Survey and mapping crews work from fields, tracks and quarries with no runway. They need a VTOL fixed-wing survey drone: it must rise and land vertically in a small clearing and map a large area in one flight. It travels in a van and is rigged on site.

It carries the crew's mapping camera, looking straight down, or a heavier sensor in the same bay. The camera is 100 x 74 x 34 mm, with a lens 56 mm across and 26 mm long. It weighs 0.4 kg and runs on 12 V.

People stand near the aircraft while it is armed. A switch on the aircraft and a radio command must each stop every motor, whatever the autopilot does. With its motors dead in flight, the aircraft must still be steerable.

This is a mid-priced professional tool. Cost matters, but not above reliability.

| Target | Limit |
|---|---|
| Volume | 200 a year |
| Payload | 4 kg |
| Take-off mass, full payload | 25 kg at most |
| Flight time, full payload, with 3 minutes of hover | 90 minutes |
| Survey speed | 25 m/s at most |
| Span; length | 4 m; 2.3 m at most |
| Each piece as packed | within 1.7 x 1.2 m |
| Manoeuvre and gust load | 3.8 g |
| Landing, full payload | 1.4 m/s sink |
| Standing, batteries out | 10 degree slope |
| Weather | up to 35 °C, light rain |
| Rigging | two people, 15 minutes, hand tools |

## Design

## What the flight asks for

Hover sets the power, cruise the energy, and landing the legs. My mass estimate at full payload is 28 kg, not 25, so I size everything for 28 kg.

- Hover: 28 x 9.81 / 4 = 69 N a rotor.
- Pull-up: 28 x 9.81 x 3.8 = 1,040 N on the wing.
- Landing: about 7.5 g, or 515 N a foot.

## Four rotors that stop, one propeller that pushes

| Choice | Alternative | Why it loses |
|---|---|---|
| Four fixed lift rotors and a pusher | Tilting rotors | They save the pusher's motor and propeller (0.7 kg), but put a moving joint under 125 N of thrust |
| | Tail-sitter | 0.94 m² of wing stands broadside to the wind on landing, and the camera tips with it |
| Inverted V tail across both booms | Two fins and a tailplane | Two moving surfaces do the work of three |
| Formed plastic skins on metal spars | Moulded carbon laminate | Lighter, but every skin needs lay-up and curing; I accepted the extra mass, which the 25 kg limit does not allow, so this choice must be reversed |

Two booms stand 950 mm apart. The rotors, 559 mm across, are at stations 150 and 1,250, so their midpoint is 700, where the full aircraft balances. The rear discs clear the trailing edge and the tail panels by 70 mm each. From probe to tail cone the aircraft is 2,020 mm long.

The wing spans 3,500 mm. At 24 m/s and 28 kg it needs a lift coefficient of 275 / (0.61 x 24² x 0.94) = 0.83.

Two 44.4 V, 22.5 Ah packs hold 2.0 kWh. I count on 80% and take off 0.26 kWh for hover, which leaves about 0.9 kW over 87 minutes. At 60% drive efficiency that is 23 N of drag, a lift-to-drag ratio of 12. Parked rotors and fixed legs make that uncertain.

## Torque at each axis

| Axis | Needed | Available |
|---|---|---|
| Lift rotor | 3.1 x 28/51 = 1.7 N m in hover | 1.8 rated, 3.1 peak |
| Pusher | 0.8 kW at the shaft in cruise | 1.8 N m at 7,000 rpm = 1.3 kW |
| Control surface | 0.3 N m at 30 m/s | 1.5 N m rated, through a one-to-one link |

All five motors drive directly. At full power the four rotors lift 51 kg, 125 N each. A lift motor's shaft runs in 6 x 15 x 5 ball bearings, whose static rating is about 500 N. Such small bearings take about a quarter of that as thrust, so the motor's maker must confirm them at full power.

A front motor has the longer lever and bends its boom with 125 N x 0.380 m = 48 N m at the spigot's tip: 74 MPa in a 30 x 1 mm tube. The controllers' lead slots are in the boom's flank, near the neutral axis, where they cost little bending strength.

## A wing that comes off

Each outer wing slides into the centre spar on a 500 mm joiner tube, and an incidence pin stops it from twisting. One M5 screw locks each wing. The joint sees 338 N x 0.54 m = 182 N m, which makes 340 MPa in the joiner.

A third identical tube doubles the centre spar through the pod. Between it and each joiner, 20 mm of the 25 x 1.5 mm spar works alone. The lift outboard bends it with about 280 N m, and the weight of wing and boom takes off some 40. The remaining 240 N m over 614 mm³ gives 390 MPa there, against a yield of 503. That is the spar's worst place.

The skins carry no share in these sums. Foam cores hold their shape, and glass tape laps the nose seams.

## Landing on springs

The pusher's tip clears the floor by 51 mm, so legs and feet must absorb the landing within that. Each leg is a 12 x 1 mm tube on a 50 mm polyurethane buffer. A rear leg has a free horizontal lever of 202 mm. If the feet share the load equally, 515 N x 0.202 m / 88 mm³ = 1,180 MPa; the balance point lies nearer the rear feet, which takes their share to 210/374 = 56% and the stress to 1,330 MPa, so a drop test must confirm that share. Aluminium of that size would yield. 42CrMo4 tempered to about 1,400 MPa yield keeps only 5%, on an estimated load, so a stronger rear leg must be worked out before release. One cross screw frees a bent leg.

## Materials and processes at 200 a year

| Family | Material | Process, and what it asks |
|---|---|---|
| Shells, hatch, skins | Polycarbonate, 0.8 to 1.25 mm | Formed and routed; split at the seam so that each half leaves its mould |
| Frames, decks, most ribs | 3 mm birch plywood | Laser-cut; slots and tabs locate them |
| Spars, booms, joiners | 7075-T6 | Sawn tube; sliding fits ground or honed |
| Hub plates, firewall, horns | 7075-T6 | Laser-cut flat, with tapped holes |
| Motor mounts, clamps, leg brackets | 6061-T6 | Milled |
| Fairings, tail sockets, payload drawer | PA12 | Powder-printed; no moulds for many small shapes |
| Legs | 42CrMo4 | Sawn, drilled, hardened |
| Heat sinks, belly cover | 6063-T6 | Sawn from finned extrusion |
| Bus bars | Copper | Laser-cut, tinned |

Motors, propellers, controllers, servos, packs, avionics, plugs and foam cores are bought.

## Stopping the motors, keeping control

Each pack feeds a link bar through a 150 A fuse. A 400 A solid-state switch joins that bar to the drives. Its enable loop runs through the arming switch and the radio's stop relay, so either cuts all five motors. If the solid-state switch fails closed, neither does; a second break in series must be added.

The power board is fed ahead of that switch through two inlets. Autopilot and servos therefore stay alive, and the aircraft glides under control.

The lift controllers lie on the booms in the rotors' wash. At an estimated 1.2 K/W, 38 W of loss brings them to 81 °C on a 35 °C day.

Feeds run through the centre wing, hubs and booms. Plugs at the wing roots, tail booms and tail mate as those parts slide home.

## Building and servicing

1. Slot and bond the frames, thread in the spars, and add the hubs.
2. Fit the bus, boards, looms and foam cores, then bond on the shells.
3. Add legs, booms, motors and controllers.
4. Build wings and tail aside, then slide them on.
5. Load camera and packs, close the hatch, and fit propellers last.

Packs lift out through the hatch. The payload drawer drops from the belly on four screws. A lift motor's leads end in single plugs at its controller, so nothing is cut to change it.

## Against the brief

| Target | Verdict |
|---|---|
| 200 a year | Processes suit it, but laminate skins will add lay-up and curing; not costed |
| Payload 4 kg | To be tested; hover torque is 1.7 of 1.8 N m rated. The camera fits its drawer and has 12 V, but its 56 mm lens looks through a 53 mm opening, so the field of view must be checked. A heavier sensor needs a deeper drawer on the same rails, not drawn yet |
| 25 kg | Missed: about 28 kg. With the 0.4 kg camera, 24.5 kg against a budget of 21.4 |
| 90 minutes | To be tested; needs a lift-to-drag ratio of 12, and a drag sum first |
| 25 m/s | To be tested; planned at 24 |
| 4 m; 2.3 m | Met: 3.50 m; 2.02 m |
| Packed 1.7 x 1.2 m | Met, with the tail booms off: outer wing 1.48 m long; centre section 1.22 x 1.04 m; tail with its booms 0.93 x 1.03 m |
| 3.8 g | Spars hold by calculation, 390 of 503 MPa; bonded joints to be tested |
| 1.4 m/s landing | To be tested; an estimated 41 of the 51 mm clearance is used. The pusher turns 160 mm behind the rear feet, so 4 degrees nose-up would take the rest: longer and stronger legs must be worked out |
| 10 degree slope | To be tested: the balance point is an estimated 73 mm ahead of the rear feet and 320 high, which allows 13 degrees, but 16 mm of error would use up the margin |
| 35 °C, light rain | To be tested; hatch gasketed, motor pods drained, but belly vents are open and need baffles |
| Motor stop; steering without motors | Provided by the wiring unless the solid-state switch fails closed, hence the second break; to be tested. The arming switch lies under 200 mm from both front discs, and must move to where a hand is clear of them |
| Rigging in 15 minutes | To be tested |

The mass is the main fault, and it comes from my choice of plastic, plywood and metal. It also takes the margin from hover, stall speed and legs. Before release, laminate skins must replace the plastic ones of the model that follows, in glass instead of carbon round the antennas, so that the radio stop still gets through. Other parts must be lightened too, until a weight list with full payload comes to 25 kg and balances at station 700, and the aircraft with its batteries out still stands on the slope. The model still has the plastic skins and none of the lightened parts.

design.py (build123d, millimetres) builds the pieces and their assembly, and ends with product, the parts list, where each made piece names the folder of its shop programs. Its other words: bodies: what moves as one, the first standing still; joins: how the copies of a body hold; joints: a tree, each at 0 in the pose drawn; loops: pins that close a linkage; cables: drawn only; order: each copy with the way it comes from, and how far; show: about six seconds of the product at work; yearly: how many are made in a year; spec: the ratings, loads, sizes and flows of such a product; drives: what moves each axis; tools: tool points with their payload; balances: it walks, flies, swims or balances. Part 1 of 4:

FILE: design.py
import functools
import math

from build123d import *


# Lift-plus-cruise survey drone. x runs along the span (+x is the left wing), y aft from the nose, z up from the chord plane.

# Layout
DATUM = 318  # chord plane above the floor, so that the pusher clears it at the full stroke of legs and feet
HANDS = (1, -1)  # left, right
BOOM_X, FRONT_Y, REAR_Y = 475, 150, 1250
TRAILING, SPLIT_X, POD_END = 900, 520, 955
SEAM, BOND, PLY, PLATE = 0.09, 0.15, 3, 3  # half of a seam's bond line, the bond line under a skin, plywood, aluminium plate
DRILL_POINT, LEAD_IN = 0.6, 0.4  # a 118 degree point is 0.6 of its radius deep
ON_FLOOR, HANGING = (Align.CENTER, Align.CENTER, Align.MIN), (Align.CENTER, Align.CENTER, Align.MAX)
SHELL, SKIN, SKIRT = 1.2, 0.8, 5  # walls of the pod and of the wings and tail; how far a mould runs below its parting

# Pod and centre wing: x, nose y, tail y, back, belly, share of the pod's oval in the wing's section
POD_ROWS = [
    (0, 0, 1040, 78, 82, 1), (26, 18, 1020, 78, 82, 1), (55, 80, 972, 77, 81, 1), (81, 168, 938, 73, 76, 1),
    (102, 262, 920, 69, 65, 0.95), (117, 345, 912, 65, 52, 0.85), (129, 418, 908, 61, 39, 0.7), (141, 478, 905, 57, 28, 0.5),
    (158, 526, 903, 51, 19, 0.3), (188, 560, 901, 44, 12, 0.12), (236, 576, 900, 39, 9, 0), (298, 580, 900, 35, 9, 0),
    (355, 580, 900, 33, 9, 0), *[(x, 580, 900, 32, 9, 0) for x in (410, 455, 490, 515, 535, 545)]]
NACELLE_Y, NACELLE_R, NACELLE_MOUTH, NACELLE_WALL = (550, 630, 835, 905), 20.5, 17.5, 1.5  # front mouth, full girth from and to, rear end
BOOM_NOTCH, KEEL_BEAD = (46, 4), [(735, 0.4), (760, 0.6), (785, 0.8), (810, 0.8), (833, 0.6)]  # in the trailing edge; y and size of the blend beside the keel
STATIONS = [(math.sin(math.radians(4 * k)) / math.sin(math.radians(84))) ** 2 for k in range(22)]  # close at the nose
TAPE, TAPE_FAN, TAPE_CLEAR, TAPE_END = 0.5, (12, 45), 10, 452  # behind the nose seams: thickness; depth and half angle of the fan that it spans; how far the ribs stand back

# Hatch
HATCH_CORNERS = [(51, 177, 24), (107, 420, 120), (107, 790, 60), (60, 852, 24)]  # x, y, radius
OPENING_CORNERS = [(49, 203, 10), (83, 350, 112), (83, 790, 52), (52, 826, 16)]
HATCH_STUDS = [(h * x, y) for x, y in ((30, 188), (97, 410), (99, 580), (99, 745), (40, 841)) for h in HANDS]  # all outside the gasket
HATCH_GAP, RIM_LAP, GASKET_WIDE = 0.6, 10, 6
LAYER, GASKET, GASKET_FREE = 1.25, 1, 1.5  # the hatch, and the gasket under it as squeezed and as bought, measured upright
RIM_FLOOR, RIM_INSIDE, HATCH_HOLE, RECEPTACLE = 38, 2 * SHELL + BOND, 4.5, (8, 11, 12)  # a receptacle's hole, flange and length
STUD, STUD_CAM, HATCH_GRIP, HATCH_GRIP_Y = (4, 12, 8.5, 2), 4, (24, 14, 13), 800  # a stud's shank and head, and the lead of its cam
SWITCH_AT, SWITCH_D, SWITCH_DEEP, PROBE_Z, PROBE_D = (0, 120), 12, 16, 7, 6

# Frames, bulkheads and decks
FRAME_X, FRAME_Y = 84, (222, 912)
NOSE_Y, BAY_Y, SPAR_WALL_Y, FIREWALL_Y = 160, 352, 696, 949  # front faces
FIREWALL, FIREWALL_WINDOW, GROMMET = 4, (43, 22, 17, 5), 0.8  # its window's x, width, height and corner; the wall of an edge strip
NOSE_DECK_Z, TRAY_Z, DECK_Z = -20, -47, 23.2  # undersides
NOSE_TABS, TRAY_TABS, DECK_TABS, WALL_TAB = (275, 332), (400, 545, 650), (740, 830), -20
TAB, TAB_PLAY, NOSE_TAB_X, DECK_HOLE_Y = 16, 0.2, 30, 835
FRAME_WINDOWS = [(252, 340, -8), (368, 455, -34), (467, 570, -34), (582, 684, -34)]  # from y, to y, sill
FEED_WINDOW, SIGNAL_HOLE, PUSHER_WAY = (778, 39, 56, 14), (572, -61), (71, -56, 12, 18)  # y, z, length, height; y, z; x, z, width, height
CENTRE_RIB_X, END_RIB_X = 228, 516.5
LOOM_X, LOOM_Z, LOOM_HOLE = 100, 12, (820, -1)
CENTRE_CORE_X, CENTRE_CORE_Y, FEED_WAY = (239, 440), (592, 872), (765, 8, 28, 15)  # the cables' way through it: y, z, width, roof

# Spars: y, z, outside, wall
MAIN_SPAR, REAR_SPAR = (715, 10.5, 25, 1.5), (800, 8, 14, 1)
OUTER_SPAR, OUTER_SPAR_ENDS = (14, 1), ((888, 668, 10), (1660, 769, 3))  # it laps the main spar by a rib's bay, and sweeps back along the wing's deepest line
SLIDE = 0.25  # play of a drawn tube on its joiner or spigot
JOINER_D, JOINER_WALL, JOINER_IN, PIN_D, PIN_IN = 22, 2, 250, 12, 40
COLLAR, COLLAR_BORE, REAR_COLLAR, REAR_COLLAR_BORE = (28, 20), 25.2, (17, 12), 14.25  # outside and length of the sleeves that are bonded on the spars
HUB_FLANGE, FRAME_FLANGE, REAR_FLANGE = (32, 14, 3), (62, 42, 2), (22, 2)  # across the middle and the ends, and thickness; length, height, thickness; diameter, thickness
COLLAR_PIN, COLLAR_PINS = (4, 6), [(h * 23, 0) for h in HANDS]

# Boom hubs
BOOM_D, BOOM_WALL = 30, 1
SHOULDERS = (590, 872)  # where the front boom ends, and the like station of the rear spigot
SPIGOT_NOSE, SPIGOT_COLLAR, SPIGOT_TAIL, SPIGOT_TAIL_D, SPIGOT_FLATS = 60, 4, 50, 26, 22
SPIGOT_BORE, SPIGOT_BORE_DEEP, SPIGOT_WAY, SPIGOT_SCREWS, SPIGOT_PINS = 22, 50, 12, (22, 39), (13, 48)
TAIL_BOOM_Y, TAIL_SEAT, TAIL_PLAY, TAIL_COLLAR, TAIL_NECK_BORE = 912, (28.2, 75), 0.06, 14, 18  # the tail boom's mouth, and the honed bore and length of its seat
HUB_PIN, KEY_PIN, KEY_SLOT, KEY_IN = (4, 8), (3, 6), 3.1, 4  # spring pins; the slot that clocks a boom, and how far in it ends
HUB_BACK, HUB_OUTLINE = (610, 830), [(845, 10.5), (865, 9), (865, -10), (820, -11.5), (650, -11.5), (597, -10), (597, 9)]  # from where to where it meets the upper shell; the rest
HUB_WINDOW = (FEED_WAY[0], 7, 34, 24, 7)
HUB_SCREWS, HUB_PINS = ([SHOULDERS[0] + s for s in spots] + [SHOULDERS[1] - s for s in spots] for spots in (SPIGOT_SCREWS, SPIGOT_PINS))
HUB_SIDE = SPIGOT_FLATS / 2 + PLATE
FRONT_BOOM_Y, TAIL_BOOM_END = FRONT_Y - 27, 1690
TAIL_CLAMP_Y, BOOM_PLUG, BOOM_SHROUD = 922, (18, 32), (19, 17, 14)  # lengths of the plug and the socket; outside, inside and length of the plug's shroud
BOOM_CONTACTS = [(5, [(h * 4, 0) for h in HANDS]), (1, [(x, 5.5) for x in (-2.5, 0, 2.5)] + [(h * 2, -5.5) for h in HANDS])]  # diameter and places of the power and the signal pins
BOOM_SLIT, BOOM_SLOT = (TAIL_BOOM_Y + 10, 30, 2.5), (REAR_Y - 36, 22, 17)  # y, length, width
BOOM_LOCK_HOLE, BOOM_DRAIN = 4.1, (1010, 3)

# Clamps, motor mounts and fairings
CLAMP_U, CLAMP_WIDE, CLAMP_THICK, CLAMP_R, CLAMP_EAR, CLAMP_GAP = 20, 50, 10, 17.5, 10, 1
THUMB, SADDLE_R, SADDLE_TOP = (9, 28), 19.5, 19
MOUNT, MOUNT_Z, MOUNT_CORNER, MOUNT_CAPS, MOUNT_FLOOR, MOUNT_BORE, MOUNT_CENTRE, MOUNT_PIN = 50, (4, 18), 6, 19, 3, 8, 12, 15
FAIRING, FAIRING_Z, FAIRING_EDGE, FAIRING_WALL, FAIRING_SCREW, FAIRING_SEAT = (80, 112), (-19, 16.8), 13, 1.2, 31, 2.5
FAIRING_STUB = (18, 12, 12, 3)  # under a rear pod: diameters at its root and its end, depth, and the drain through it; a front pod has the drain alone, flush

# Motors: diameter, height to the propeller's seat, bolt circle, shaft, bearing (outside, width), slots, magnets, radius at which the leads leave the foot, wall of the bell's steel ring
LIFT_MOTOR = (68.8, 37, 35, 6, (15, 5), 24, 28, 31, 1.7)
PUSHER_MOTOR = (63, 57, 44, 8, (19, 6), 12, 14, 38, 2.8)
FOOT, BELL_RIM, STACK_Z, STACK_ROOM, LEAD_GUIDE = 5.5, 7, 8, 15, 16  # STACK_ROOM is the height that the laminated stack leaves to foot and cap
PROP_CIRCLE, PROP_PLATE, PROP_PILOT = 20, (30, 2), 2.9
LIFT_PROP, PUSHER_PROP = (559, 188, 50, 7), (533, 305, 50, 12)  # diameter, pitch, widest chord, hub height
BLADE = [(0.03, 0.42, 0.8), (0.14, 0.62, 0.66), (0.27, 0.9, 0.54), (0.42, 1, 0.44), (0.57, 0.92, 0.37), (0.72, 0.76, 0.3), (0.86, 0.56, 0.23), (0.95, 0.38, 0.17), (1, 0.18, 0.11)]  # shares of radius, chord and hub height
LIFT_PARKED, PUSHER_PARKED, PUSHER_STUD = (0, 3, 0, 3), 11, 25
PUSHER_PLATE, PUSHER_SCREWS = 4, [(h * 36, v * 17) for h in HANDS for v in HANDS]

# Outer wings: x, nose y, tail y, back, belly, share
WING_ROWS = [(490, 578, 900, 32, 9, 0), (795, 601, 900, 30, 9, 0), (1100, 636, 900, 26, 8, 0), (1405, 685, 900, 21, 7, 0), (1710, 749, 900, 13, 6, 0)]
ROOT_X, TIP_X = SPLIT_X + 0.5, 1680
TIP_ROWS = [(TIP_X + 0.3, 742, 900, 14, 6, 0), (1702, 749, 900, 13, 6, -0.3), (1722, 762, 899, 11, 5, -1), (1738, 785, 897, 8, 4, -2.5), (1746, 812, 894, 5, 2, -4), (1750, 845, 888, 2, 1, -5)]  # the last is the droop
TIP_HOLLOW = [(TIP_X - 11, 751, 864, 10, 3, 1.3), (1702, 755, 864, 10, 3, 0.7), (1730, 779, 860, 7, 2, -1)]
AILERON_X, HINGE_Y, HINGE_Z = (897, 1503), 845, 5.6
RIB_X = [ROOT_X + 0.5, 710, AILERON_X[0] - PLY, 1060, 1280, AILERON_X[1]]
MAIN_SPAR_END, REAR_SPAR_END = RIB_X[3] + 6, RIB_X[5] + 6
LOCK_X, LOCK_Y, LOCK_BLOCK, LOCK_SCREWS, TONGUE, TONGUE_Z, LOCK_HOLE = 504, 670, (22, 25, 10), 7.5, 14, 17, 10
PLUG_AT, PLUG, JUNCTION = (760, 11), (16, 8, 12), (16, 44, 16)
LOCK_RAMP, TONGUE_PLAY = (4, 1.5), (0.4, 1)  # the lead-in on the block; the tongue's play in the root rib and in the end rib
PLUG_KEY, PLUG_FLOAT, PLUG_GRIP = (12, 4.5, 6), 0.4, 0.02  # the key of a blind-mating plug and its play a side; how much larger than its socket a sprung contact is
CORE_X, LEAD_WAY, SERVO_POCKET = (RIB_X[0] + 15, TIP_X - 11), 12, 15  # the foam core's ends, its way for the servo's lead, and the roof of its pocket
RIB_NOSE, RIB_PLAY = 9, 0.5  # how far a rib reaches ahead of its foremost spar, and its play a side in the core

# Tail
TAIL_Y, TAIL_CHORD, TAIL_THICK, TAIL_SLOPE = 1600, 220, 25, 26
TAIL_NOSE, TAIL_FLAT, TAIL_MID, TAIL_PANEL = 45, 118, 270, 450
TAIL_APEX = BOOM_X / math.cos(math.radians(TAIL_SLOPE)) - TAIL_MID
TAIL_SPAR, TAIL_SPAR_IN, TAIL_RIB_X, STUB, APEX_BEND = (30, 0, 12, 1), 22, 75, 10, 30
STUB_ROOT, STUB_POCKET, TAIL_POCKET = 2, (2.2, 190), (1.4, 202)  # wall and rear end of the hollows in the printed ends
TAIL_SPAR_LENGTH = TAIL_PANEL + 2 * TAIL_SPAR_IN - 1
SLEEVE_D, TAIL_BOLT_Y, TAIL_BOLT_SEAT, TAIL_BOLT_HOLE = 34, -14, 17.2, 4.5
SLEEVE_Y = (-28, 185, 240)  # from the tail's leading edge: mouth, start of the cone, tip

# Control surfaces and servos
SURFACE_R, SURFACE_CHORD, SURFACE_EDGE, SURFACE_GAP, ROD_D, ROD_OVER = 7.2, 55, 1, 2, 4, 8
END_PLAY = 1  # at each end of a surface; 40 K of warmth take half of it
AILERON_TRAVEL, RUDDERVATOR_TRAVEL = 20, 25
ROD_ENDS = 2 * (SURFACE_GAP + ROD_OVER) - 1
SURFACE_RIB, TAIL_HINGE = 42, TAIL_CHORD - SURFACE_CHORD
AILERON, RUDDERVATOR = AILERON_X[1] - AILERON_X[0] - 2 * SURFACE_GAP, TAIL_PANEL - 2 * SURFACE_GAP
COVE, WEB = 5, 12  # from the hinge forward to the skins' edge and to the web's front face
CRANK, CRANK_THICK, BALL = 16, 2.5, 5
SERVO, SERVO_AXIS, SERVO_LUG, ARM_OUT = (30, 36, 15), (9, 9.5), 21.5, 19
SERVO_FRAME, SERVO_COVER, SERVO_SCREWS = (72, 74), (60, 64, 1), (26.5, 28)
AILERON_ARM_X, AILERON_BAY_Y, TAIL_BAY_Y = 1100, 750, 78
AILERON_HORN = sum(AILERON_X) / 2 - AILERON_ARM_X
HORN_SLOT = (6, 15, 4)  # middle behind the hinge, length, width
HINGE_RIB, HINGE_LUG, HINGE_HUB, LUG_OUT = 4, 4, 9, 9.75  # the middle hinge lies LUG_OUT from the horn
BUSH, BUSH_SEAT = (6, 4.05, 4), 6.2  # outside, bore and length of a hinge's bush; they are bonded in while a rod lines them up

# Motor controllers. Those of the lift motors lie on the booms' outer flanks, in the rotors' wash; the pusher's lies in the belly.
ESC, ESC_SCREWS, ESC_THREAD = (72, 30, 14), [(h * 24, 0) for h in HANDS], 5.5
FEED_PLUG, FEED_KEY, BULLET, BULLET_PIN, BULLET_PITCH = (22, 11, 18), (20, 8, 10), (8, 16), (5.5, 10), 8.5
ESC_Y, ESC_SEAT, PUSHER_ESC_Y, PUSHER_RECESS = (FRONT_Y + 146, REAR_Y - 146), 31, 590, 3.5  # a cover's seat lies so far from the boom's axis, or inside the belly
ESC_COVER, ESC_COVER_SCREWS, ESC_BOSS, ESC_GAP = (148, 33, 1), (69.5, 12.5), (6.4, 10), 1
ESC_SADDLE, ESC_WALL, ESC_SLOT, BELLY_RIM = (168, 16, 27), 1.2, (68, 24, 18), 5  # length, where its sloped ends stop, depth; the leads' two slots in the boom: from the middle, length, width
SINK, SINK_FIN, SINK_FINS = (66, 1.5), (1.2, 8), [x for x in range(-32, 33, 4) if (x, 0) not in ESC_SCREWS]  # length and base; the fins stand upright
BELLY_FIN, BELLY_FINS = (1.2, 6), [h * y for h in HANDS for y in (4, 8.5, 15.9)]  # these lie along the flow

# Legs: they lie on lines that leave the chord plane at LEG_ROOT
LEG_LEAN, LEG_ROOT, LEG_D, LEG_WALL = 42, 6, 12, 1
LEGS = [(490, 72), (864, 26)]  # y, and how far down its line a leg begins; the rear pair stands far enough aft for the packs to come out
LEG_SOCKET, LEG_SCREW, BRACKET_THICK, BRACKET_MOUTH, BRACKET_WAIST = 22, 7, 18, 18, 14
CLEATS = [(64, 25, 0), (26, 58, 16.5)]  # length, height, and how far its middle lies above the bracket's end
LEG_TIP, BUFFER = 350, (40, 50)  # the lower part, and the foot's diameter and height
SHOE_WALL, SHOE_RIM, SHOE_CONE, SHOE_SOCKET = 2, 8, (32, 18, 8), (18, 22)  # the cone's diameters and height; the socket's diameter and depth
LEG_SLOTS = [(76, LEGS[0][0]), (53, LEGS[1][0])]

# Payload
DRAWER, DRAWER_Y, DRAWER_SCREWS, DRAWER_WALL, DRAWER_SEAT = (140, 118), 765, (62.5, 50), 1.6, 4
DRAWER_KEY = (3, 7, 22)  # it rises behind the rear spar; with the drawer turned round, it strikes the main spar
CAMERA, CAMERA_Y, CAMERA_TOP, LENS, CAMERA_SCREWS = (100, 74, 34), 759, -6, (56, 26), (24, -20)
WINDOW, WINDOW_Z = (58, 2), -69
RAIL, RAIL_Z, RAIL_SCREWS = (30, 20, 4, 120), -6, (35, 13)
RANGER_Y, VENTS = 300, [(x, 880) for x in (-24, -8, 8, 24)]

# Batteries and electrics
PACK, PACK_X, PACK_Y, PAD, STRAP_Y, STRAP = (80, 290, 88), 40.5, 530, 2, (440, 610), (25, 1.2)
TRAY_WINDOW, TRAY_WINDOW_Y = (52, 76, 10), 62  # the front ones reach the legs' screws
PACK_SOCKET, PACK_PLUG, PACK_KEY, PACK_LOOP = 40, (16, 36, 18), (12, 28, 8), (56, 25, 12)  # the socket lies so far behind the middle of the top
PACK_STOP, PACK_STOP_WALL, PACK_PEG, PACK_PLAY = (140, 20, 18), 2.5, (45, 10, 8), 0.5  # a peg's x, distance from the face and diameter
BAR, BAR_Y, BAR_BLOCK, FUSE_BLADE = (136, 14, 2.5), (763, 793), 7, 1  # the plus bar is the front one
WING_LUG_X, MINUS_LUG_X, PUSHER_LUG_X, FUSE_X, FUSE_PITCH = 61, 46, 15, 12, 30
BAR_HOLES = (-WING_LUG_X, -MINUS_LUG_X, 0, PUSHER_LUG_X, MINUS_LUG_X, WING_LUG_X)
LINK, LINK_Y, LINK_HOLES, MAIN_SWITCH, SWITCH_BLADE = 38, 718, (-FUSE_X, 0, FUSE_X), (64, 29, 18), (11, 2)  # the short bar that joins both fuses to the switch
WAVE, SQUARE_NUT, BUS_POSTS, BUS_POST, BUS_COVER = 0.5, (8, 4), [(h * 28, sum(BAR_Y) / 2) for h in HANDS], 20, (144, 48, 2)
DUCT_WALL, DUCT_NOTCH = 2, 738  # where the minus leads come down through the cover
DUCTS = [*[(h * MINUS_LUG_X, BAR_Y[0], 13, 36) for h in HANDS], (PUSHER_LUG_X, BAR_Y[1], 9, 18.5)]  # where a lead crosses the other pole's bar: x, y, clear width, length
BOARD_FUSE, BOARD_FUSE_AT = (10, 24, 8), (68, 730)
# Tube lugs: width and thickness of the palm, length from the hole, the barrel's diameter, and how far it is bent up
PACK_LUG, RING_LUG, BRANCH_LUG, SMALL_LUG = (12, 2, 26, 8.5, 15), (11, 1.5, 21, 6.8, 0), (10, 1, 17, 4.8, 15), (9, 1, 15, 3.5, 0)
# Terminals: x, y, the blade that lies on it, its lug, and the way that points
FUSE_POSTS, MINUS_LUGS = [(h * (FUSE_X + FUSE_PITCH), LINK_Y, FUSE_BLADE, PACK_LUG, -90) for h in HANDS], [(h * MINUS_LUG_X, BAR_Y[1], 0, PACK_LUG, -90) for h in HANDS]
WING_LUGS = [(h * WING_LUG_X, y, 0, RING_LUG, 90 - 90 * h) for h in HANDS for y in BAR_Y]
PUSHER_LUGS, BOARD_LUGS = [(x, y, 0, BRANCH_LUG, 90) for x, y in zip((PUSHER_LUG_X, 0), BAR_Y)], [(h * FUSE_X, LINK_Y, FUSE_BLADE, SMALL_LUG, -90) for h in HANDS]
TERMINALS = [*FUSE_POSTS, *MINUS_LUGS, *WING_LUGS, *PUSHER_LUGS, *BOARD_LUGS, *[(0, y, SWITCH_BLADE[1], None, 0) for y in (LINK_Y, BAR_Y[0])]]
BOARD, BOARD_Y, BOARD_HOLES, BOARD_POST = (150, 76, 1.6), 310, (60, 33), 8
BOARD_PLUG_X, BOARD_PLUG_Y, BOARD_INLET, PILOT_PLUG_Y = 69, (294, 316, 331), (57, 324), 279  # wing looms; payload; pusher and current sensor
PILOT_TRAY, PILOT_Y, DAMPERS, DAMPER, PILOT = (100, 60, 2), 232, (43, 23), (10, 10, 6), (76, 44, 17)
RADIO, RADIO_AT, AERIAL, AERIAL_Y = (26, 44, 12), (68, 246), (80, 8, 1), 300
GNSS, GNSS_AT, AIRSPEED, AIRSPEED_AT = (36, 12), ((-34, 182), (-18, 885)), (20, 28, 12), (38, 184)
RANGER, PROBE_Y = (30, 20, 43), (-180, 26)  # the probe's ports stand 150 ahead of the nose, clear of its pressure field
HOLDER, HOLDER_Y, HOLDER_SCREW = (10, 2), (-12, 166), 6


def quad(x, y):
    """The four corners of a hole pattern."""
    return [(h * x, v * y) for v in HANDS for h in HANDS]


def on_circle(d):
    """Four holes on a bolt circle, between the axes."""
    return quad(d / 8 ** 0.5, d / 8 ** 0.5)


def handed(part, hand):
    return part if hand > 0 else mirror(part, Plane.YZ)


# ---------------------------------------------------------------- Lofted surfaces

def naca(t, side):
    """Height of the NACA 4412 section at the share t of its chord, as a share of its greatest on that side."""
    thick = 0.6 * (0.2969 * math.sqrt(t) - 0.126 * t - 0.3516 * t ** 2 + 0.2843 * t ** 3 - 0.1036 * t ** 4)
    camber = 0.25 * (0.8 * t - t * t) if t < 0.4 else (0.2 + 0.8 * t - t * t) / 9
    return (thick + side * camber) / (0.099 if side > 0 else 0.029)


def row_point(row, t, side, edge):
    """A point of a row's section; edge is half the thickness of the trailing edge."""
    x, nose, tail, back, belly, share = row
    oval = 1 - (1 - min((t / 0.44) ** 0.5 * ((1.004 - t) / 0.564) ** 0.64, 1)) ** (1.15 if side > 0 else 1.35)
    height = (back if side > 0 else belly) * (share * oval + (1 - share) * naca(t, side))
    return Vector(x, nose + t * (tail - nose), side * (height + edge * t ** 4))


def row_line(rows, k, side, edge, wall):
    """The points of row k, moved inward by wall."""
    line = []
    for t in STATIONS:
        at = lambda i, u: row_point(rows[i], min(max(u, 0), 1), side, edge)
        across = at(k + 1, t) - at(k - 1, t) if 0 < k < len(rows) - 1 else Vector(1, 0, 0)
        along = at(k, t + 1e-4) - at(k, t - 1e-4) if t else Vector(0, 0, side)
        inward = along.cross(across).normalized() * side
        if t == 1:
            inward = Vector(across.Y, -across.X, 0).normalized() + Vector(0, 0, -side)
        line.append(at(k, t) + inward * wall)
    return line


def curve(points):
    return Edge.make_spline(points, parameters=list(range(len(points))))


def half_body(rows, side, edge, wall):
    """One half of a lofted body, with a drafted skirt past its seam. With wall, the room inside it, which runs out flat behind the trailing edge."""
    sections, run_out = [], max(row[2] for row in rows) + 15
    for k in range(len(rows)):
        line = row_line(rows, k, side, edge, wall)
        a, b = line[0], line[-1]
        rear = [Vector(b.X, run_out, b.Z), Vector(b.X, run_out + 1, -side * SKIRT)] if wall else [Vector(b.X, b.Y, -side * SKIRT)]
        sections.append(Wire([curve(line), *Wire.make_polygon([b, *rear, Vector(a.X, a.Y - 0.5, -side * SKIRT), a], close=False).edges()]))
    return Solid.make_loft(sections)


@functools.cache
def pod_body(side, wall=0):
    return half_body([(-x, *rest) for x, *rest in POD_ROWS[:0:-1]] + POD_ROWS, side, SHELL + 0.5, wall)


@functools.cache
def wing_body(side, wall=0):
    return half_body(WING_ROWS, side, SKIN + 0.3, wall)


@functools.cache
def nacelle_body(wall=0):
    """The swelling round a boom hub, about the y axis. With wall, the room inside it, which runs out past both mouths."""
    (front, full, narrowing, rear), girth, mouth = NACELLE_Y, NACELLE_R - wall, NACELLE_MOUTH - wall
    first, last = (front - 14, POD_END + 20) if wall else (front, rear)
    with BuildPart() as nacelle:
        with BuildSketch():
            with BuildLine():
                TangentArc((girth, full), (mouth, front), tangent=(0, -1))
                Line((girth, full), (girth, narrowing))
                TangentArc((girth, narrowing), (mouth, rear), tangent=(0, 1))
                Polyline(*dict.fromkeys([(mouth, rear), (mouth, last), (0, last), (0, first), (mouth, first), (mouth, front)]))
            make_face()
        revolve(axis=Axis.Y)
    return nacelle.part


@functools.cache
def skin_face(body, side):
    """The curved face of a half body."""
    return max(body.faces(), key=lambda face: side * face.position_at(0.5, 0.5).Z)


def on_skin(body, side, x, y):
    """The point of a half body's curved face over x, y, and the outward normal there."""
    point, normal = skin_face(body, side).find_intersection_points(Axis((x, y, 0), (0, 0, 1)))[0]
    return point, normal * math.copysign(1, side * normal.Z)


def under_skin(lofted, wall, side, *spots, bond=BOND):
    """The height to which a plate over those spots may reach and leave its bond line."""
    hits = [on_skin(lofted(side, wall), side, x, y) for x, y in spots]
    return side * min(side * point.Z - bond / abs(normal.Z) for point, normal in hits)


def plate_outline(steps, height):
    """A plate that fills the body: curves above and below through height(side, step), with blunt ends."""
    top, bottom = ([(u, height(side, u)) for u in steps] for side in HANDS)
    with BuildSketch() as outline:
        with BuildLine():
            Spline(*top)
            Line(top[-1], bottom[-1])
            Spline(*bottom)
            Line(top[0], bottom[0])
        make_face()
    return outline.sketch


def rib_outline(lofted, wall, x, thick, front, rear, roof=None):
    """The outline in y, z of a plate from x to x + thick, and the function that gives its heights; roof is a thicker wall above it."""
    height = lambda side, y: under_skin(lofted, roof if roof and side > 0 else wall, side, (x, y), (x + thick, y))
    return plate_outline([front + (rear - front) * math.sin(math.radians(5 * k)) ** 2 for k in range(19)], height), height


def bulkhead_outline(y, half, roof=SHELL, thick=PLY, bond=BOND):
    """The outline in x, z of a plate across the pod."""
    height = lambda side, x: under_skin(pod_body, roof if side > 0 else SHELL, side, (abs(x), y), (abs(x), y + thick), bond=bond)
    return plate_outline([half * math.sin(math.radians(7.5 * k)) / math.sin(math.radians(75)) for k in range(-10, 11)], height)


def leading_edge(x):
    return min(point.Y for point, _ in skin_face(wing_body(1), 1).find_intersection_points(Axis((x, 0, 1), (0, 1, 0))))


def lightening(front, rear, top, bottom, radius):
    """A window between two stations; top and bottom give its edges at a station."""
    with BuildSketch() as window:
        Polygon((front, bottom(front)), (rear, bottom(rear)), (rear, top(rear)), (front, top(front)), align=None)
        fillet(window.vertices(), radius)
    return window.sketch


def rounded_patch(x, y, wide, long, radius):
    with BuildSketch() as patch:
        with Locations((x, y)):
            RectangleRounded(wide, long, radius)
    return patch.sketch


def skin_layer(side, outline, start, thick):
    """A sheet that follows the inside of a shell within an outline: it begins start outside that face and grows outward."""
    prism = Solid.extrude(outline.face(), Vector(0, 0, side * 100))
    patch = (skin_face(pod_body(side, SHELL), side) & prism).face()
    return Solid.extrude(patch.moved(Location((0, 0, side * start))), Vector(0, 0, side * thick))


def skin_spot(x, y, lift):
    """A place on the back, lift above the inside of the shell, with z along the normal."""
    point, normal = on_skin(pod_body(1, SHELL), 1, x, y)
    return Plane(point + Vector(0, 0, lift), z_dir=normal).location


def underside(lofted, x, y, half):
    """The flat of a wing's underside that lies half to each side of y, with z pointing into the wing."""
    a, b = (on_skin(lofted(-1), -1, abs(x), y + way * half)[0] for way in (-1, 1))
    return Location((x, y, (a.Z + b.Z) / 2), (math.degrees(math.atan2(b.Z - a.Z, 2 * half)), 0, 0))


def seam_tape(lofted, wall, ends, count):
    """Tape that laps both skins behind their nose seam, between two values of x."""
    faces = {side: skin_face(lofted(side, wall), side) for side in HANDS}
    seam = min(faces[1].edges(), key=lambda edge: edge.position_at(0.5).Y)
    run = [point.X for point in seam.positions([k / 1000 for k in range(1001)])]
    first, last = (min(range(1001), key=lambda k: abs(run[k] - x)) / 1000 for x in ends)
    deep, fan = TAPE_FAN
    sections = []
    for k in range(count + 1):
        t = first + (last - first) * k / count
        along = seam.tangent_at(t) * math.copysign(1, last - first)
        outward, hits = Vector(along.Y, -along.X, 0).normalized(), []
        square = outward.cross(Vector(0, 0, 1))
        for angle in (math.radians(fan * step / 9) for step in range(-9, 10, 2)):
            ray = Axis(seam.position_at(t) - outward * deep, outward * math.cos(angle) + Vector(0, 0, math.sin(angle)))
            point, normal = faces[math.copysign(1, angle)].find_intersection_points(ray)[0]
            normal -= square * normal.dot(square)
            hits.append((point, normal * math.copysign(1, normal.dot(ray.direction)) / normal.dot(normal)))
        outside, inside = ([point - normal * inset for point, normal in hits] for inset in (BOND, BOND + TAPE))
        sections.append(Wire([curve(outside), Edge.make_line(outside[-1], inside[-1]), curve(inside), Edge.make_line(outside[0], inside[0])]))
    return Solid.make_loft(sections)


# ---------------------------------------------------------------- Pod shells and hatch

def hatch_outline(half, grown=0.0):
    """The hatch or its opening in plan, from the corners of its left half."""
    corners = [(h * (x + grown), y - grown * ((k == 0) - (k == 3)), r + grown) for h in HANDS for k, (x, y, r) in list(enumerate(half))[::h]]
    with BuildSketch() as outline:
        Polygon(*[corner[:2] for corner in corners], align=None)
        for x, y, r in corners:
            fillet(outline.vertices().sort_by_distance((x, y, 0))[0], r)
    return outline.sketch


def shell_openings(side):
    """What is routed out of a shell, in plan."""
    with BuildSketch() as openings:
        with Locations([(h * BOOM_X, TRAILING - BOOM_NOTCH[1] + 7) for h in HANDS]):
            RectangleRounded(BOOM_NOTCH[0], 14, 3.2)
        if side > 0:
            add(hatch_outline(HATCH_CORNERS, HATCH_GAP))
            with Locations([(h * LOCK_X, LOCK_Y) for h in HANDS]):
                Circle(LOCK_HOLE / 2)
        else:
            add(rounded_patch(0, DRAWER_Y, DRAWER[0] + 1, DRAWER[1] + 1, 6.5))
            add(rounded_patch(0, PUSHER_ESC_Y, ESC_COVER[1] + 2 * ESC_GAP, ESC_COVER[0] + 2 * ESC_GAP, 2.6))
            with Locations([(h * x, y) for x, y in LEG_SLOTS for h in HANDS]):
                SlotOverall(21, LEG_D + 2)
            with Locations((0, RANGER_Y)):
                SlotOverall(34, 18)
            with Locations(VENTS):
                SlotOverall(32, 8, rotation=90)
    return openings.sketch


def keel_bead(boom, way):
    """The blend beside a keel, where its flank is steep and the sheet bridges the crease."""
    sections = []
    for y, size in KEEL_BEAD:
        z = on_skin(pod_body(-1), -1, boom + way * NACELLE_R, y)[0].Z
        x = boom + way * math.sqrt(NACELLE_R ** 2 - z ** 2)
        sections.append(Wire.make_polygon([(x + way * u * size, y, z + v * size) for u, v in ((1.3, 0.3), (-0.5, 0.3), (-0.5, -1.5))]))
    return Solid.make_loft(sections)


def make_shell(side):
    """Half of the pod and centre wing, with the swellings round the boom hubs."""
    nacelles = [Location((h * BOOM_X, 0, 0), (0, side * 90, 0)) for h in HANDS]
    with BuildPart() as shell:
        add(pod_body(side))
        with Locations(nacelles):
            add(nacelle_body())
        if side < 0:
            add([keel_bead(h * BOOM_X, way) for h, way in quad(1, 1)])
        with Locations((0, POD_END, side * (SEAM + 50))):
            Box(2 * SPLIT_X, POD_END + 20, 100, align=(Align.CENTER, Align.MAX, Align.CENTER), mode=Mode.INTERSECT)
        add(pod_body(side, SHELL), mode=Mode.SUBTRACT)
        with Locations(nacelles):
            add(nacelle_body(NACELLE_WALL), mode=Mode.SUBTRACT)
        extrude(shell_openings(side), amount=100, both=True, mode=Mode.SUBTRACT)
        if side > 0:
            with Locations(skin_spot(*SWITCH_AT, 0)):
                Cylinder(SWITCH_D / 2 + 0.15, 10, mode=Mode.SUBTRACT)
            with Locations(Location((0, 0, PROBE_Z), (90, 0, 0))):
                Cylinder(HOLDER[0] / 2 + 0.05, 24, mode=Mode.SUBTRACT)
    return shell.part


def make_upper_shell():
    return make_shell(1)


def make_lower_shell():
    return make_shell(-1)


def make_pod_tape():
    with BuildPart() as tape:
        add(seam_tape(pod_body, SHELL, (-TAPE_END, TAPE_END), 72))
        with Locations(Location((0, 0, PROBE_Z), (90, 0, 0))):
            Cylinder(HOLDER[0] / 2 + 0.2, 24, mode=Mode.SUBTRACT)
    return tape.part


def hatch_bolts(layers=0.0, more=0.0):
    """Places on the hatch studs' axes: on the ledge, or on top of layers that are measured upright, and more."""
    spots = [skin_spot(x, y, -BOND) for x, y in HATCH_STUDS]
    return [spot * Pos(0, 0, layers * Plane(spot).z_dir.Z + more) for spot in spots]


def make_hatch():
    with BuildPart() as hatch:
        add(skin_layer(1, hatch_outline(HATCH_CORNERS), GASKET - BOND, LAYER))
        with Locations(hatch_bolts()):
            Cylinder(HATCH_HOLE / 2, 10, mode=Mode.SUBTRACT)
    return hatch.part


def make_hatch_grip():
    """A tee that finger and thumb lift the hatch by."""
    long, wide, high = HATCH_GRIP
    with BuildPart() as grip:
        with BuildSketch():
            RectangleRounded(wide, long, 4)
        extrude(amount=1.5)
        Box(3, long - 4, high - 1, align=ON_FLOOR)
        with BuildSketch(Plane.XY.offset(high - 3)):
            SlotOverall(long, 9, rotation=90)
        extrude(amount=3)
        fillet(grip.edges().group_by(Axis.Z)[-1], 1.2)
    return grip.part


def make_hatch_rim():
    """A doubler that is bonded under the opening and leaves a ledge in it."""
    lap = hatch_outline(HATCH_CORNERS, RIM_LAP).bounding_box()
    with BuildPart() as rim:
        add(pod_body(1, SHELL + BOND))
        with Locations((0, lap.center().Y, RIM_FLOOR)):
            Box(lap.size.X, lap.size.Y, 50, align=ON_FLOOR, mode=Mode.INTERSECT)
        add(pod_body(1, RIM_INSIDE), mode=Mode.SUBTRACT)
        extrude(hatch_outline(OPENING_CORNERS), amount=100, mode=Mode.SUBTRACT)
        with Locations(hatch_bolts()):
            Cylinder(RECEPTACLE[0] / 2, 10, mode=Mode.SUBTRACT)
    return rim.part


def make_hatch_gasket():
    with BuildPart() as gasket:
        add(skin_layer(1, hatch_outline(OPENING_CORNERS, 0.5 + GASKET_WIDE), -BOND, GASKET_FREE))
        extrude(hatch_outline(OPENING_CORNERS, 0.5), amount=100, mode=Mode.SUBTRACT)
    return gasket.part


# ---------------------------------------------------------------- Wing skins and tips

def skin_openings(side):
    """What is routed out of a left wing skin, in plan: the aileron's gap, and below it the servo's bay."""
    with BuildSketch() as openings:
        add(rounded_patch(sum(AILERON_X) / 2, HINGE_Y - COVE + 40, AILERON_X[1] - AILERON_X[0], 80, 1.6))
        if side < 0:
            add(rounded_patch(AILERON_ARM_X + ARM_OUT, AILERON_BAY_Y, SERVO_COVER[0] + 1, SERVO_COVER[1] + 1, 4.5))
    return openings.sketch


@functools.cache
def wing_skin(side):
    with BuildPart() as skin:
        add(wing_body(side))
        with Locations((ROOT_X, TRAILING - 150, side * (SEAM + 25))):
            Box(TIP_X - ROOT_X, 400, 50, align=(Align.MIN, Align.CENTER, Align.CENTER), mode=Mode.INTERSECT)
        add(wing_body(side, SKIN), mode=Mode.SUBTRACT)
        extrude(skin_openings(side), amount=50, both=True, mode=Mode.SUBTRACT)
    return skin.part


def make_wing_skin(side, hand):
    return handed(wing_skin(side), hand)


@functools.cache
def wing_tape():
    return seam_tape(wing_body, SKIN, (ROOT_X + 2, CORE_X[1]), 16)


def outer_spar_line(hand=1):
    """The place of an outer spar, whose z runs along it, and its length."""
    root, tip = (Vector(hand * x, y, z) for x, y, z in OUTER_SPAR_ENDS)
    return Plane(root, z_dir=tip - root).location, round((tip - root).length)


def core_section(lofted, wall, x, front, rear):
    """The section of a foam core, which leaves a bond line under both skins."""
    steps = [front + (rear - front) * (1 - math.cos(math.radians(6 * k))) for k in range(16)]
    top, bottom = ([Vector(x, y, under_skin(lofted, wall, side, (x, y))) for y in steps] for side in HANDS)
    return Wire([curve(top), Edge.make_line(top[-1], bottom[-1]), curve(bottom), Edge.make_line(top[0], bottom[0])])


def groove(start, end, d):
    """The room for a tube between two points in a core, open to the underside."""
    way = Vector(end) - Vector(start)
    with BuildPart() as room:
        with BuildSketch(Plane(start, z_dir=way, x_dir=Vector(0, 0, 1).cross(way))):
            Circle(d / 2 + BOND)
            Rectangle(d + 2 * BOND, 30, align=(Align.CENTER, Align.MAX))
        extrude(amount=way.length + RIB_PLAY)
    return room.part


@functools.cache
def wing_core():
    """Cut from a block, it is laid over the spars and ribs before the skins go on. The ribs' slots are open to the rear, so that its nose runs through."""
    stations = [CORE_X[0] + (CORE_X[1] - CORE_X[0]) * k / 8 for k in range(9)]
    with BuildPart() as core:
        add(Solid.make_loft([core_section(wing_body, SKIN, x, leading_edge(x) + TAPE_CLEAR, HINGE_Y - WEB - BOND) for x in stations]))
        with Locations([(x + PLY / 2, rib_front(x) - RIB_PLAY) for x in RIB_X[1:]]):
            Box(PLY + 2 * RIB_PLAY, 300, 100, align=(Align.CENTER, Align.MIN, Align.CENTER), mode=Mode.SUBTRACT)
        for (y, z, d, _), end in ((MAIN_SPAR, MAIN_SPAR_END), (REAR_SPAR, REAR_SPAR_END), ((*PLUG_AT, LEAD_WAY, 0), AILERON_ARM_X)):
            add(groove((ROOT_X, y, z), (end, y, z), d), mode=Mode.SUBTRACT)
        add(groove(*[(x, *outer_spar_at(x)) for x in (OUTER_SPAR_ENDS[0][0] - 2, TIP_X)], OUTER_SPAR[0]), mode=Mode.SUBTRACT)
        with BuildSketch(Plane.XY.offset(SERVO_POCKET)):
            with Locations((AILERON_ARM_X + ARM_OUT, AILERON_BAY_Y)):
                RectangleRounded(SERVO_FRAME[0] + 10, SERVO_FRAME[1] + 2, 5)
        extrude(amount=-40, mode=Mode.SUBTRACT)
    return core.part


@functools.cache
def centre_core():
    """It fills the centre wing between rib and hub, and is laid over the spars and the cables."""
    (first, last), (way, _, wide, roof) = CENTRE_CORE_X, FEED_WAY
    with BuildPart() as core:
        add(Solid.make_loft([core_section(pod_body, SHELL, first + (last - first) * k / 6, *CENTRE_CORE_Y) for k in range(7)]))
        for y, z, d, _ in (MAIN_SPAR, REAR_SPAR):
            add(groove((first - 1, y, z), (last + 1, y, z), d), mode=Mode.SUBTRACT)
        with BuildSketch(Plane.YZ.offset(first - 1)):
            with Locations((way, roof - 20)):
                RectangleRounded(wide, 40, 4)
        extrude(amount=last - first + 2, mode=Mode.SUBTRACT)
    return core.part


def make_wing_tip(hand):
    """It rounds down to the level of the wing's underside; its stub is bonded into the skins."""
    def section(x, nose, tail, back, belly, droop):
        top, bottom = ([row_point((x, nose, tail, back, belly, 0), t, side, SKIN) + Vector(0, 0, droop) for t in STATIONS] for side in HANDS)
        return Wire([curve(top), Edge.make_line(top[-1], bottom[-1]), curve(bottom)])

    stub, _ = rib_outline(wing_body, SKIN, TIP_X - STUB, STUB + 1, leading_edge(TIP_X) + 5, TRAILING - 25)
    with BuildPart() as tip:
        add(Solid.make_loft([section(*row) for row in TIP_ROWS]))
        extrude(Plane.YZ.offset(TIP_X - STUB) * stub, amount=STUB + 1, dir=(1, 0, 0))
        add(Solid.make_loft([section(*row) for row in TIP_HOLLOW]), mode=Mode.SUBTRACT)
    return handed(tip.part, hand)


# ---------------------------------------------------------------- Frames, bulkheads, decks and ribs: flat pieces, drawn on the xy plane

def spar_holes(*spars):
    with BuildSketch() as holes:
        for y, z, d, _ in spars:
            with Locations((y, z)):
                Circle(d / 2 + 0.1)
    return holes.sketch


def make_side_frame():
    """One of the two lengthwise frames; its top carries the hatch rim."""
    outline, height = rib_outline(pod_body, SHELL, FRAME_X, PLY, *FRAME_Y, roof=RIM_INSIDE)
    decks = ((NOSE_TABS, NOSE_DECK_Z), (TRAY_TABS, TRAY_Z), (DECK_TABS, DECK_Z))
    with BuildPart() as frame:
        with BuildSketch():
            add(outline)
            for front, rear, sill in FRAME_WINDOWS:
                add(lightening(front, rear, lambda y: height(1, y) - 11, lambda y: sill, 7), mode=Mode.SUBTRACT)
            add(spar_holes(MAIN_SPAR, REAR_SPAR), mode=Mode.SUBTRACT)
            with Locations(FEED_WINDOW[:2]):
                SlotOverall(*FEED_WINDOW[2:], mode=Mode.SUBTRACT)
            with Locations(LOOM_HOLE, SIGNAL_HOLE):
                Circle(4.5, mode=Mode.SUBTRACT)
            with Locations([(y, z + PLY / 2) for tabs, z in decks for y in tabs]):
                Rectangle(TAB + TAB_PLAY, PLY + TAB_PLAY, mode=Mode.SUBTRACT)
            with Locations((SPAR_WALL_Y + PLY / 2, WALL_TAB)):
                Rectangle(PLY + TAB_PLAY, TAB + TAB_PLAY, mode=Mode.SUBTRACT)
            with Locations((BAY_Y + PLY / 2, 50)):
                Rectangle(PLY + TAB_PLAY, 100, mode=Mode.SUBTRACT)
            with Locations(bracket_ends()):
                Rectangle(*bracket_window(), mode=Mode.SUBTRACT)
            with Locations(rail_screws()):
                Circle(2.25, mode=Mode.SUBTRACT)
        extrude(amount=PLY)
    return frame.part


def make_nose_bulkhead():
    with BuildPart() as bulkhead:
        with BuildSketch():
            add(bulkhead_outline(NOSE_Y, 72, bond=0.05))  # the shells slope here, and its bond line opens toward the rear
            with Locations([(h * NOSE_TAB_X, NOSE_DECK_Z + PLY / 2) for h in HANDS]):
                Rectangle(TAB + TAB_PLAY, PLY + TAB_PLAY, mode=Mode.SUBTRACT)
            with Locations([(h * 32, 17) for h in HANDS]):
                Circle(21, mode=Mode.SUBTRACT)
            with Locations((0, -43)):
                SlotOverall(70, 26, mode=Mode.SUBTRACT)
            with Locations((0, PROBE_Z)):
                Circle(HOLDER[0] / 2 + 0.1, mode=Mode.SUBTRACT)
        extrude(amount=PLY)
    return bulkhead.part


def make_bay_bulkhead():
    """The front wall of the battery bay; it drops over the side frames, slot into slot."""
    with BuildPart() as bulkhead:
        with BuildSketch():
            add(bulkhead_outline(BAY_Y, 113, roof=RIM_INSIDE))
            with Locations([(h * (FRAME_X + PLY / 2), -50) for h in HANDS]):
                Rectangle(PLY + TAB_PLAY, 100, mode=Mode.SUBTRACT)
            with Locations([(h * 39, 24) for h in HANDS]):
                RectangleRounded(64, 62, 12, mode=Mode.SUBTRACT)
            with Locations([(h * LOOM_X, LOOM_Z) for h in HANDS]):
                SlotOverall(32, 11, rotation=90, mode=Mode.SUBTRACT)
        extrude(amount=PLY)
    return bulkhead.part

def make_spar_bulkhead():
    """The rear wall of the battery bay, just ahead of the main spar."""
    with BuildPart() as bulkhead:
        with BuildSketch():
            add(bulkhead_outline(SPAR_WALL_Y, FRAME_X))
            with Locations((0, DECK_Z + 50)):
                Rectangle(200, 100, mode=Mode.SUBTRACT)
            with Locations((0, WALL_TAB)):
                Rectangle(2 * (FRAME_X + PLY), TAB)
            with Locations([(h * 40, -13) for h in HANDS]):
                RectangleRounded(66, 44, 10, mode=Mode.SUBTRACT)
            with Locations([(h * PUSHER_WAY[0], PUSHER_WAY[1]) for h in HANDS]):
                RectangleRounded(*PUSHER_WAY[2:], 3, mode=Mode.SUBTRACT)
        extrude(amount=PLY)
    return bulkhead.part


def make_firewall():
    with BuildPart() as firewall:
        with BuildSketch():
            add(bulkhead_outline(FIREWALL_Y, 61, thick=FIREWALL))
            Circle(15, mode=Mode.SUBTRACT)
            with Locations([(h * FIREWALL_WINDOW[0], 0) for h in HANDS]):
                RectangleRounded(*FIREWALL_WINDOW[1:], mode=Mode.SUBTRACT)  # cooling air and the motor's leads
            with Locations((0, DECK_Z + PLY / 2)):
                Rectangle(TAB + TAB_PLAY, PLY + TAB_PLAY, mode=Mode.SUBTRACT)
            with Locations(PUSHER_SCREWS):
                Circle(2, mode=Mode.SUBTRACT)  # M4
        extrude(amount=FIREWALL)
    return firewall.part


def deck_outline(edge, tabs):
    """A deck from its left edge, with tabs into both side frames."""
    with BuildSketch() as outline:
        Polygon(*edge, *[(-x, y) for x, y in edge[::-1]], align=None)
        with Locations([(0, y) for y in tabs]):
            Rectangle(2 * (FRAME_X + PLY), TAB)
    return outline.sketch


def make_nose_deck():
    with BuildPart() as deck:
        with BuildSketch():
            add(deck_outline([(62, NOSE_Y + PLY), (FRAME_X, FRAME_Y[0] + 8), (FRAME_X, BAY_Y)], NOSE_TABS))
            with Locations([(h * NOSE_TAB_X, NOSE_Y + PLY) for h in HANDS]):
                Rectangle(TAB, 2 * PLY)
            with Locations(damper_spots() + board_spots()):
                Circle(1.7, mode=Mode.SUBTRACT)
            with Locations((0, PILOT_Y + 8)):
                RectangleRounded(60, 60, 8, mode=Mode.SUBTRACT)
        extrude(amount=PLY)
    return deck.part


def make_battery_tray():
    with BuildPart() as tray:
        with BuildSketch():
            add(deck_outline([(FRAME_X, BAY_Y + PLY), (FRAME_X, SPAR_WALL_Y)], TRAY_TABS))
            with Locations([(h * FRAME_X, y) for h in HANDS for y in STRAP_Y]):
                Rectangle(9, STRAP[0] + 2, mode=Mode.SUBTRACT)
            with Locations([(h * PACK_X, PACK_Y + v * TRAY_WINDOW_Y) for h, v in quad(1, 1)]):
                RectangleRounded(*TRAY_WINDOW, mode=Mode.SUBTRACT)
            with Locations([(x, PACK_Y + y) for x, y in quad(PACK_PEG[0], PACK[1] / 2 + PACK_PLAY + PACK_PEG[1])]):
                Circle((PACK_PEG[2] + TAB_PLAY) / 2, mode=Mode.SUBTRACT)
        extrude(amount=PLY)
    return tray.part


def make_power_deck():
    """It lies on the main spar and ties the firewall to the side frames."""
    with BuildPart() as deck:
        with BuildSketch():
            add(deck_outline([(FRAME_X, SPAR_WALL_Y), (FRAME_X, 850), (22, FIREWALL_Y)], DECK_TABS))
            with Locations((0, FIREWALL_Y)):
                Rectangle(TAB, 2 * FIREWALL)
            with Locations((0, DECK_HOLE_Y)):
                RectangleRounded(100, 44, 12, mode=Mode.SUBTRACT)
            with Locations(GNSS_AT[1]):
                Circle(3, mode=Mode.SUBTRACT)
        extrude(amount=PLY)
    return deck.part


def joint_holes(play):
    """The ways of the lock tongue and the plug through the two ribs of a wing joint."""
    with BuildSketch() as holes:
        with Locations((LOCK_Y, TONGUE_Z + PLATE / 2)):
            Rectangle(TONGUE + play, PLATE + play)
        with Locations(PLUG_AT):
            Rectangle(PLUG[0] + TAB_PLAY, PLUG[1] + TAB_PLAY)
    return holes.sketch


def make_centre_rib():
    outline, height = rib_outline(pod_body, SHELL, CENTRE_RIB_X, PLY, 586, TRAILING - 22)
    with BuildPart() as rib:
        with BuildSketch():
            add(outline)
            add(spar_holes(MAIN_SPAR, REAR_SPAR), mode=Mode.SUBTRACT)
            add(lightening(615, 692, lambda y: height(1, y) - 6, lambda y: height(-1, y) + 6, 6), mode=Mode.SUBTRACT)
            with Locations(PLUG_AT):
                Rectangle(JUNCTION[1] + TAB_PLAY, JUNCTION[2] + TAB_PLAY, mode=Mode.SUBTRACT)
        extrude(amount=PLY)
    return rib.part


def make_end_rib():
    outline, _ = rib_outline(pod_body, SHELL, END_RIB_X, PLY, 584, TRAILING - 18)
    with BuildPart() as rib:
        with BuildSketch():
            add(outline)
            add(spar_holes(MAIN_SPAR, REAR_SPAR), mode=Mode.SUBTRACT)
            add(joint_holes(TONGUE_PLAY[1]), mode=Mode.SUBTRACT)
        extrude(amount=PLY)
    return rib.part


def outer_spar_at(x):
    root, tip = map(Vector, OUTER_SPAR_ENDS)
    point = root + (tip - root) * (x - root.X) / (tip.X - root.X)
    return point.Y, point.Z


def rib_front(x):
    """The root rib reaches the nose; the others begin just ahead of their foremost spar."""
    if x == RIB_X[0]:
        return leading_edge(x + PLY) + TAPE_CLEAR
    return round(outer_spar_at(x)[0] - OUTER_SPAR[0] / 2 if x > OUTER_SPAR_ENDS[0][0] else MAIN_SPAR[0] - MAIN_SPAR[2] / 2) - RIB_NOSE


def make_wing_rib(k):
    """Rib k of an outer wing, from 0 at the root; it is a solid web between the spars. Those beside the aileron carry its hinge rod; those ahead of it end at the web."""
    x = RIB_X[k]
    short, has_main = AILERON_X[0] < x < AILERON_X[1], x < MAIN_SPAR_END
    outline, _ = rib_outline(wing_body, SKIN, x, PLY, rib_front(x), HINGE_Y - WEB if short else TRAILING - 18)
    with BuildPart() as rib:
        with BuildSketch():
            add(outline)
            add(spar_holes(REAR_SPAR, *[MAIN_SPAR] * has_main), mode=Mode.SUBTRACT)
            if k == 0:
                add(joint_holes(TONGUE_PLAY[0]), mode=Mode.SUBTRACT)
            elif has_main:
                with Locations(PLUG_AT):
                    Circle(LEAD_WAY / 2, mode=Mode.SUBTRACT)
            if x > OUTER_SPAR_ENDS[0][0]:
                with Locations(outer_spar_at(x + PLY / 2)):
                    SlotOverall(OUTER_SPAR[0] + 0.7, OUTER_SPAR[0] + 0.2, mode=Mode.SUBTRACT)
            if x in (AILERON_X[0] - PLY, AILERON_X[1]):
                with Locations((HINGE_Y, HINGE_Z)):
                    Circle(ROD_D / 2 + 0.05, mode=Mode.SUBTRACT)
        extrude(amount=PLY)
    return rib.part


def make_aileron_web():
    """It closes the wing ahead of the aileron."""
    height = lambda side, x: under_skin(wing_body, SKIN, side, (x, HINGE_Y - WEB), (x, HINGE_Y - WEB + PLY))
    with BuildPart() as web:
        with BuildSketch():
            add(plate_outline([AILERON_X[0] + (AILERON_X[1] - AILERON_X[0]) * k / 6 for k in range(7)], height))
        extrude(amount=PLY)
    return web.part


# ---------------------------------------------------------------- Tubes, hubs and booms

def make_tube(d, wall, length):
    with BuildPart() as tube:
        with BuildSketch():
            Circle(d / 2)
            Circle(d / 2 - wall, mode=Mode.SUBTRACT)
        extrude(amount=length)
    return tube.part


def make_rod(d, length, lead_in=0.0, bore=0.0):
    with BuildPart() as rod:
        Cylinder(d / 2, length, align=ON_FLOOR)
        if lead_in:
            chamfer(rod.edges().filter_by(GeomType.CIRCLE), lead_in)
        if bore:
            Hole(bore / 2, length + 1)
    return rod.part


def make_centre_spar(spar):
    return make_tube(*spar[2:], 2 * SPLIT_X)


def make_wing_spar(spar, end):
    return make_tube(*spar[2:], end - RIB_X[0])


def make_tail_spar():
    return make_tube(*TAIL_SPAR[2:], TAIL_SPAR_LENGTH)


def make_outer_spar():
    return make_tube(*OUTER_SPAR, outer_spar_line()[1])


def key_slot(end):
    """The open slot in a boom's rear end that clocks it: y, length, width."""
    return end, 2 * KEY_IN + KEY_SLOT, KEY_SLOT


def lead_slots(k):
    """The slots in a boom's flank for the leads of the front (0) or the rear (1) controller: y, length, width."""
    return [(ESC_Y[k] + v * ESC_SLOT[0], *ESC_SLOT[1:]) for v in HANDS]


def make_front_boom():
    """The slot takes the spigot's pin and the hole the motor mount's, which sets the motor upright. Both go right through, so that the leads' slots, at +x, can face either way."""
    y, long, wide = key_slot(SHOULDERS[0])
    with BuildPart() as boom:
        add(make_tube(BOOM_D, BOOM_WALL, SHOULDERS[0] - FRONT_BOOM_Y))
        with BuildSketch(Plane.XZ):
            with Locations((0, y - FRONT_BOOM_Y)):
                SlotOverall(long, wide, rotation=90)
            with Locations((0, FRONT_Y + MOUNT_PIN - FRONT_BOOM_Y)):
                Circle(KEY_SLOT / 2)
        extrude(amount=BOOM_D, both=True, mode=Mode.SUBTRACT)
        with BuildSketch(Plane.YZ):
            with Locations([(0, y - FRONT_BOOM_Y) for y, *_ in lead_slots(0)]):
                SlotOverall(*ESC_SLOT[1:], rotation=90)
        extrude(amount=BOOM_D, mode=Mode.SUBTRACT)
    return boom.part


def make_leg(start):
    """One cross screw keeps it in its socket."""
    with BuildPart() as leg:
        add(make_tube(LEG_D, LEG_WALL, LEG_TIP - start))
        with Locations((0, 0, LEG_SCREW)):
            Cylinder(1.7, 2 * LEG_D, rotation=(0, 90, 0), mode=Mode.SUBTRACT)
    return leg.part


def make_hinge_rod(surface):
    return make_rod(ROD_D, surface + ROD_ENDS)


def make_wing_joiner():
    """Bonded into the wing's spar, it slides into the centre spar; a third doubles that spar through the pod."""
    return make_rod(JOINER_D - SLIDE, 2 * JOINER_IN, LEAD_IN, JOINER_D - 2 * JOINER_WALL)


def make_incidence_pin():
    return make_rod(PIN_D - SLIDE, 2 * PIN_IN, LEAD_IN)


def make_hub_plate():
    """Two of these hang each pair of boom spigots on the spars. Its back is bonded to the upper shell."""
    first, last = HUB_BACK
    back = [(y, under_skin(pod_body, SHELL, 1, (BOOM_X - HUB_SIDE, y), (BOOM_X + HUB_SIDE, y))) for y in range(first, last + 1, 10)]
    with BuildPart() as plate:
        with BuildSketch():
            with BuildLine():
                Spline(*back[::-1])
                FilletPolyline(back[0], *HUB_OUTLINE[::-1], back[-1], radius=3)
            make_face()
            add(spar_holes(MAIN_SPAR, REAR_SPAR), mode=Mode.SUBTRACT)
            with Locations(HUB_WINDOW[:2]):
                RectangleRounded(*HUB_WINDOW[2:], mode=Mode.SUBTRACT)
            with Locations([(y, 0) for y in HUB_SCREWS]):
                Circle(2.65, mode=Mode.SUBTRACT)
            with Locations(lock_screws()):
                Circle(1.5, mode=Mode.SUBTRACT)  # M3
            with Locations(hub_pins()):
                Circle(HUB_PIN[0] / 2, mode=Mode.SUBTRACT)
        extrude(amount=PLATE, dir=(0, 0, 1))
    return plate.part


def hub_pins():
    """The spring pins in a hub plate: the spigots' and the collar's."""
    return [(y, 0) for y in HUB_PINS] + [(MAIN_SPAR[0] + y, MAIN_SPAR[1] + z) for y, z in COLLAR_PINS]


def make_collar(flange, thick, sleeve, bore):
    """A sleeve on its flange, with a lead-in for the spar at its free end."""
    with BuildPart() as collar:
        extrude(flange, amount=thick)
        Cylinder(sleeve[0] / 2, sleeve[1], align=ON_FLOOR)
        with Locations((0, 0, sleeve[1])):
            CounterSinkHole(bore / 2, bore / 2 + LEAD_IN, counter_sink_angle=90)
    return collar.part


def make_hub_collar():
    """Pinned and bonded to a hub plate. At 34 N m about the main spar its bond sees 1.5 MPa."""
    (middle, end, thick), reach = HUB_FLANGE, COLLAR_PINS[0][0]
    slope = math.asin((middle - end) / 2 / reach)
    half = [(x + d / 2 * math.sin(slope), d / 2 * math.cos(slope)) for x, d in ((reach, end), (0, middle))]
    upper = half + [(-x, y) for x, y in half[::-1]]
    with BuildSketch() as flange:
        Polygon(*upper, *[(x, -y) for x, y in upper[::-1]], align=None)
        Circle(middle / 2)
        with Locations(COLLAR_PINS):
            Circle(end / 2)
            Circle(COLLAR_PIN[0] / 2, mode=Mode.SUBTRACT)
    return make_collar(flange.sketch, thick, COLLAR, COLLAR_BORE)


def make_frame_collar():
    """Its flange spreads the pod's moment over a side frame: at 3.8 g, 31 N m make 1 MPa there and 1.4 on the spar."""
    return make_collar(rounded_patch(0, 0, *FRAME_FLANGE[:2], 8), FRAME_FLANGE[2], COLLAR, COLLAR_BORE)


def make_rear_collar():
    with BuildSketch() as flange:
        Circle(REAR_FLANGE[0] / 2)
    return make_collar(flange.sketch, REAR_FLANGE[1], REAR_COLLAR, REAR_COLLAR_BORE)


def spigot_sizes(rear):
    """The nose's diameter; z of the collar, the shoulder and the tip; the bores with their floors; the cross hole's z and diameter."""
    if not rear:
        return BOOM_D - 2 * BOOM_WALL - SLIDE, (-SPIGOT_COLLAR, 0, SPIGOT_NOSE), [(SPIGOT_BORE, SPIGOT_NOSE - SPIGOT_BORE_DEEP)], (KEY_IN, KEY_PIN[0])
    shoulder = TAIL_BOOM_Y - SHOULDERS[1]
    tip = shoulder + TAIL_SEAT[1]
    return TAIL_SEAT[0] - TAIL_PLAY, (shoulder - TAIL_COLLAR, shoulder, tip), [(SPIGOT_BORE, tip - SPIGOT_BORE_DEEP), (TAIL_NECK_BORE, 4)], (TAIL_CLAMP_Y - SHOULDERS[1], 4)
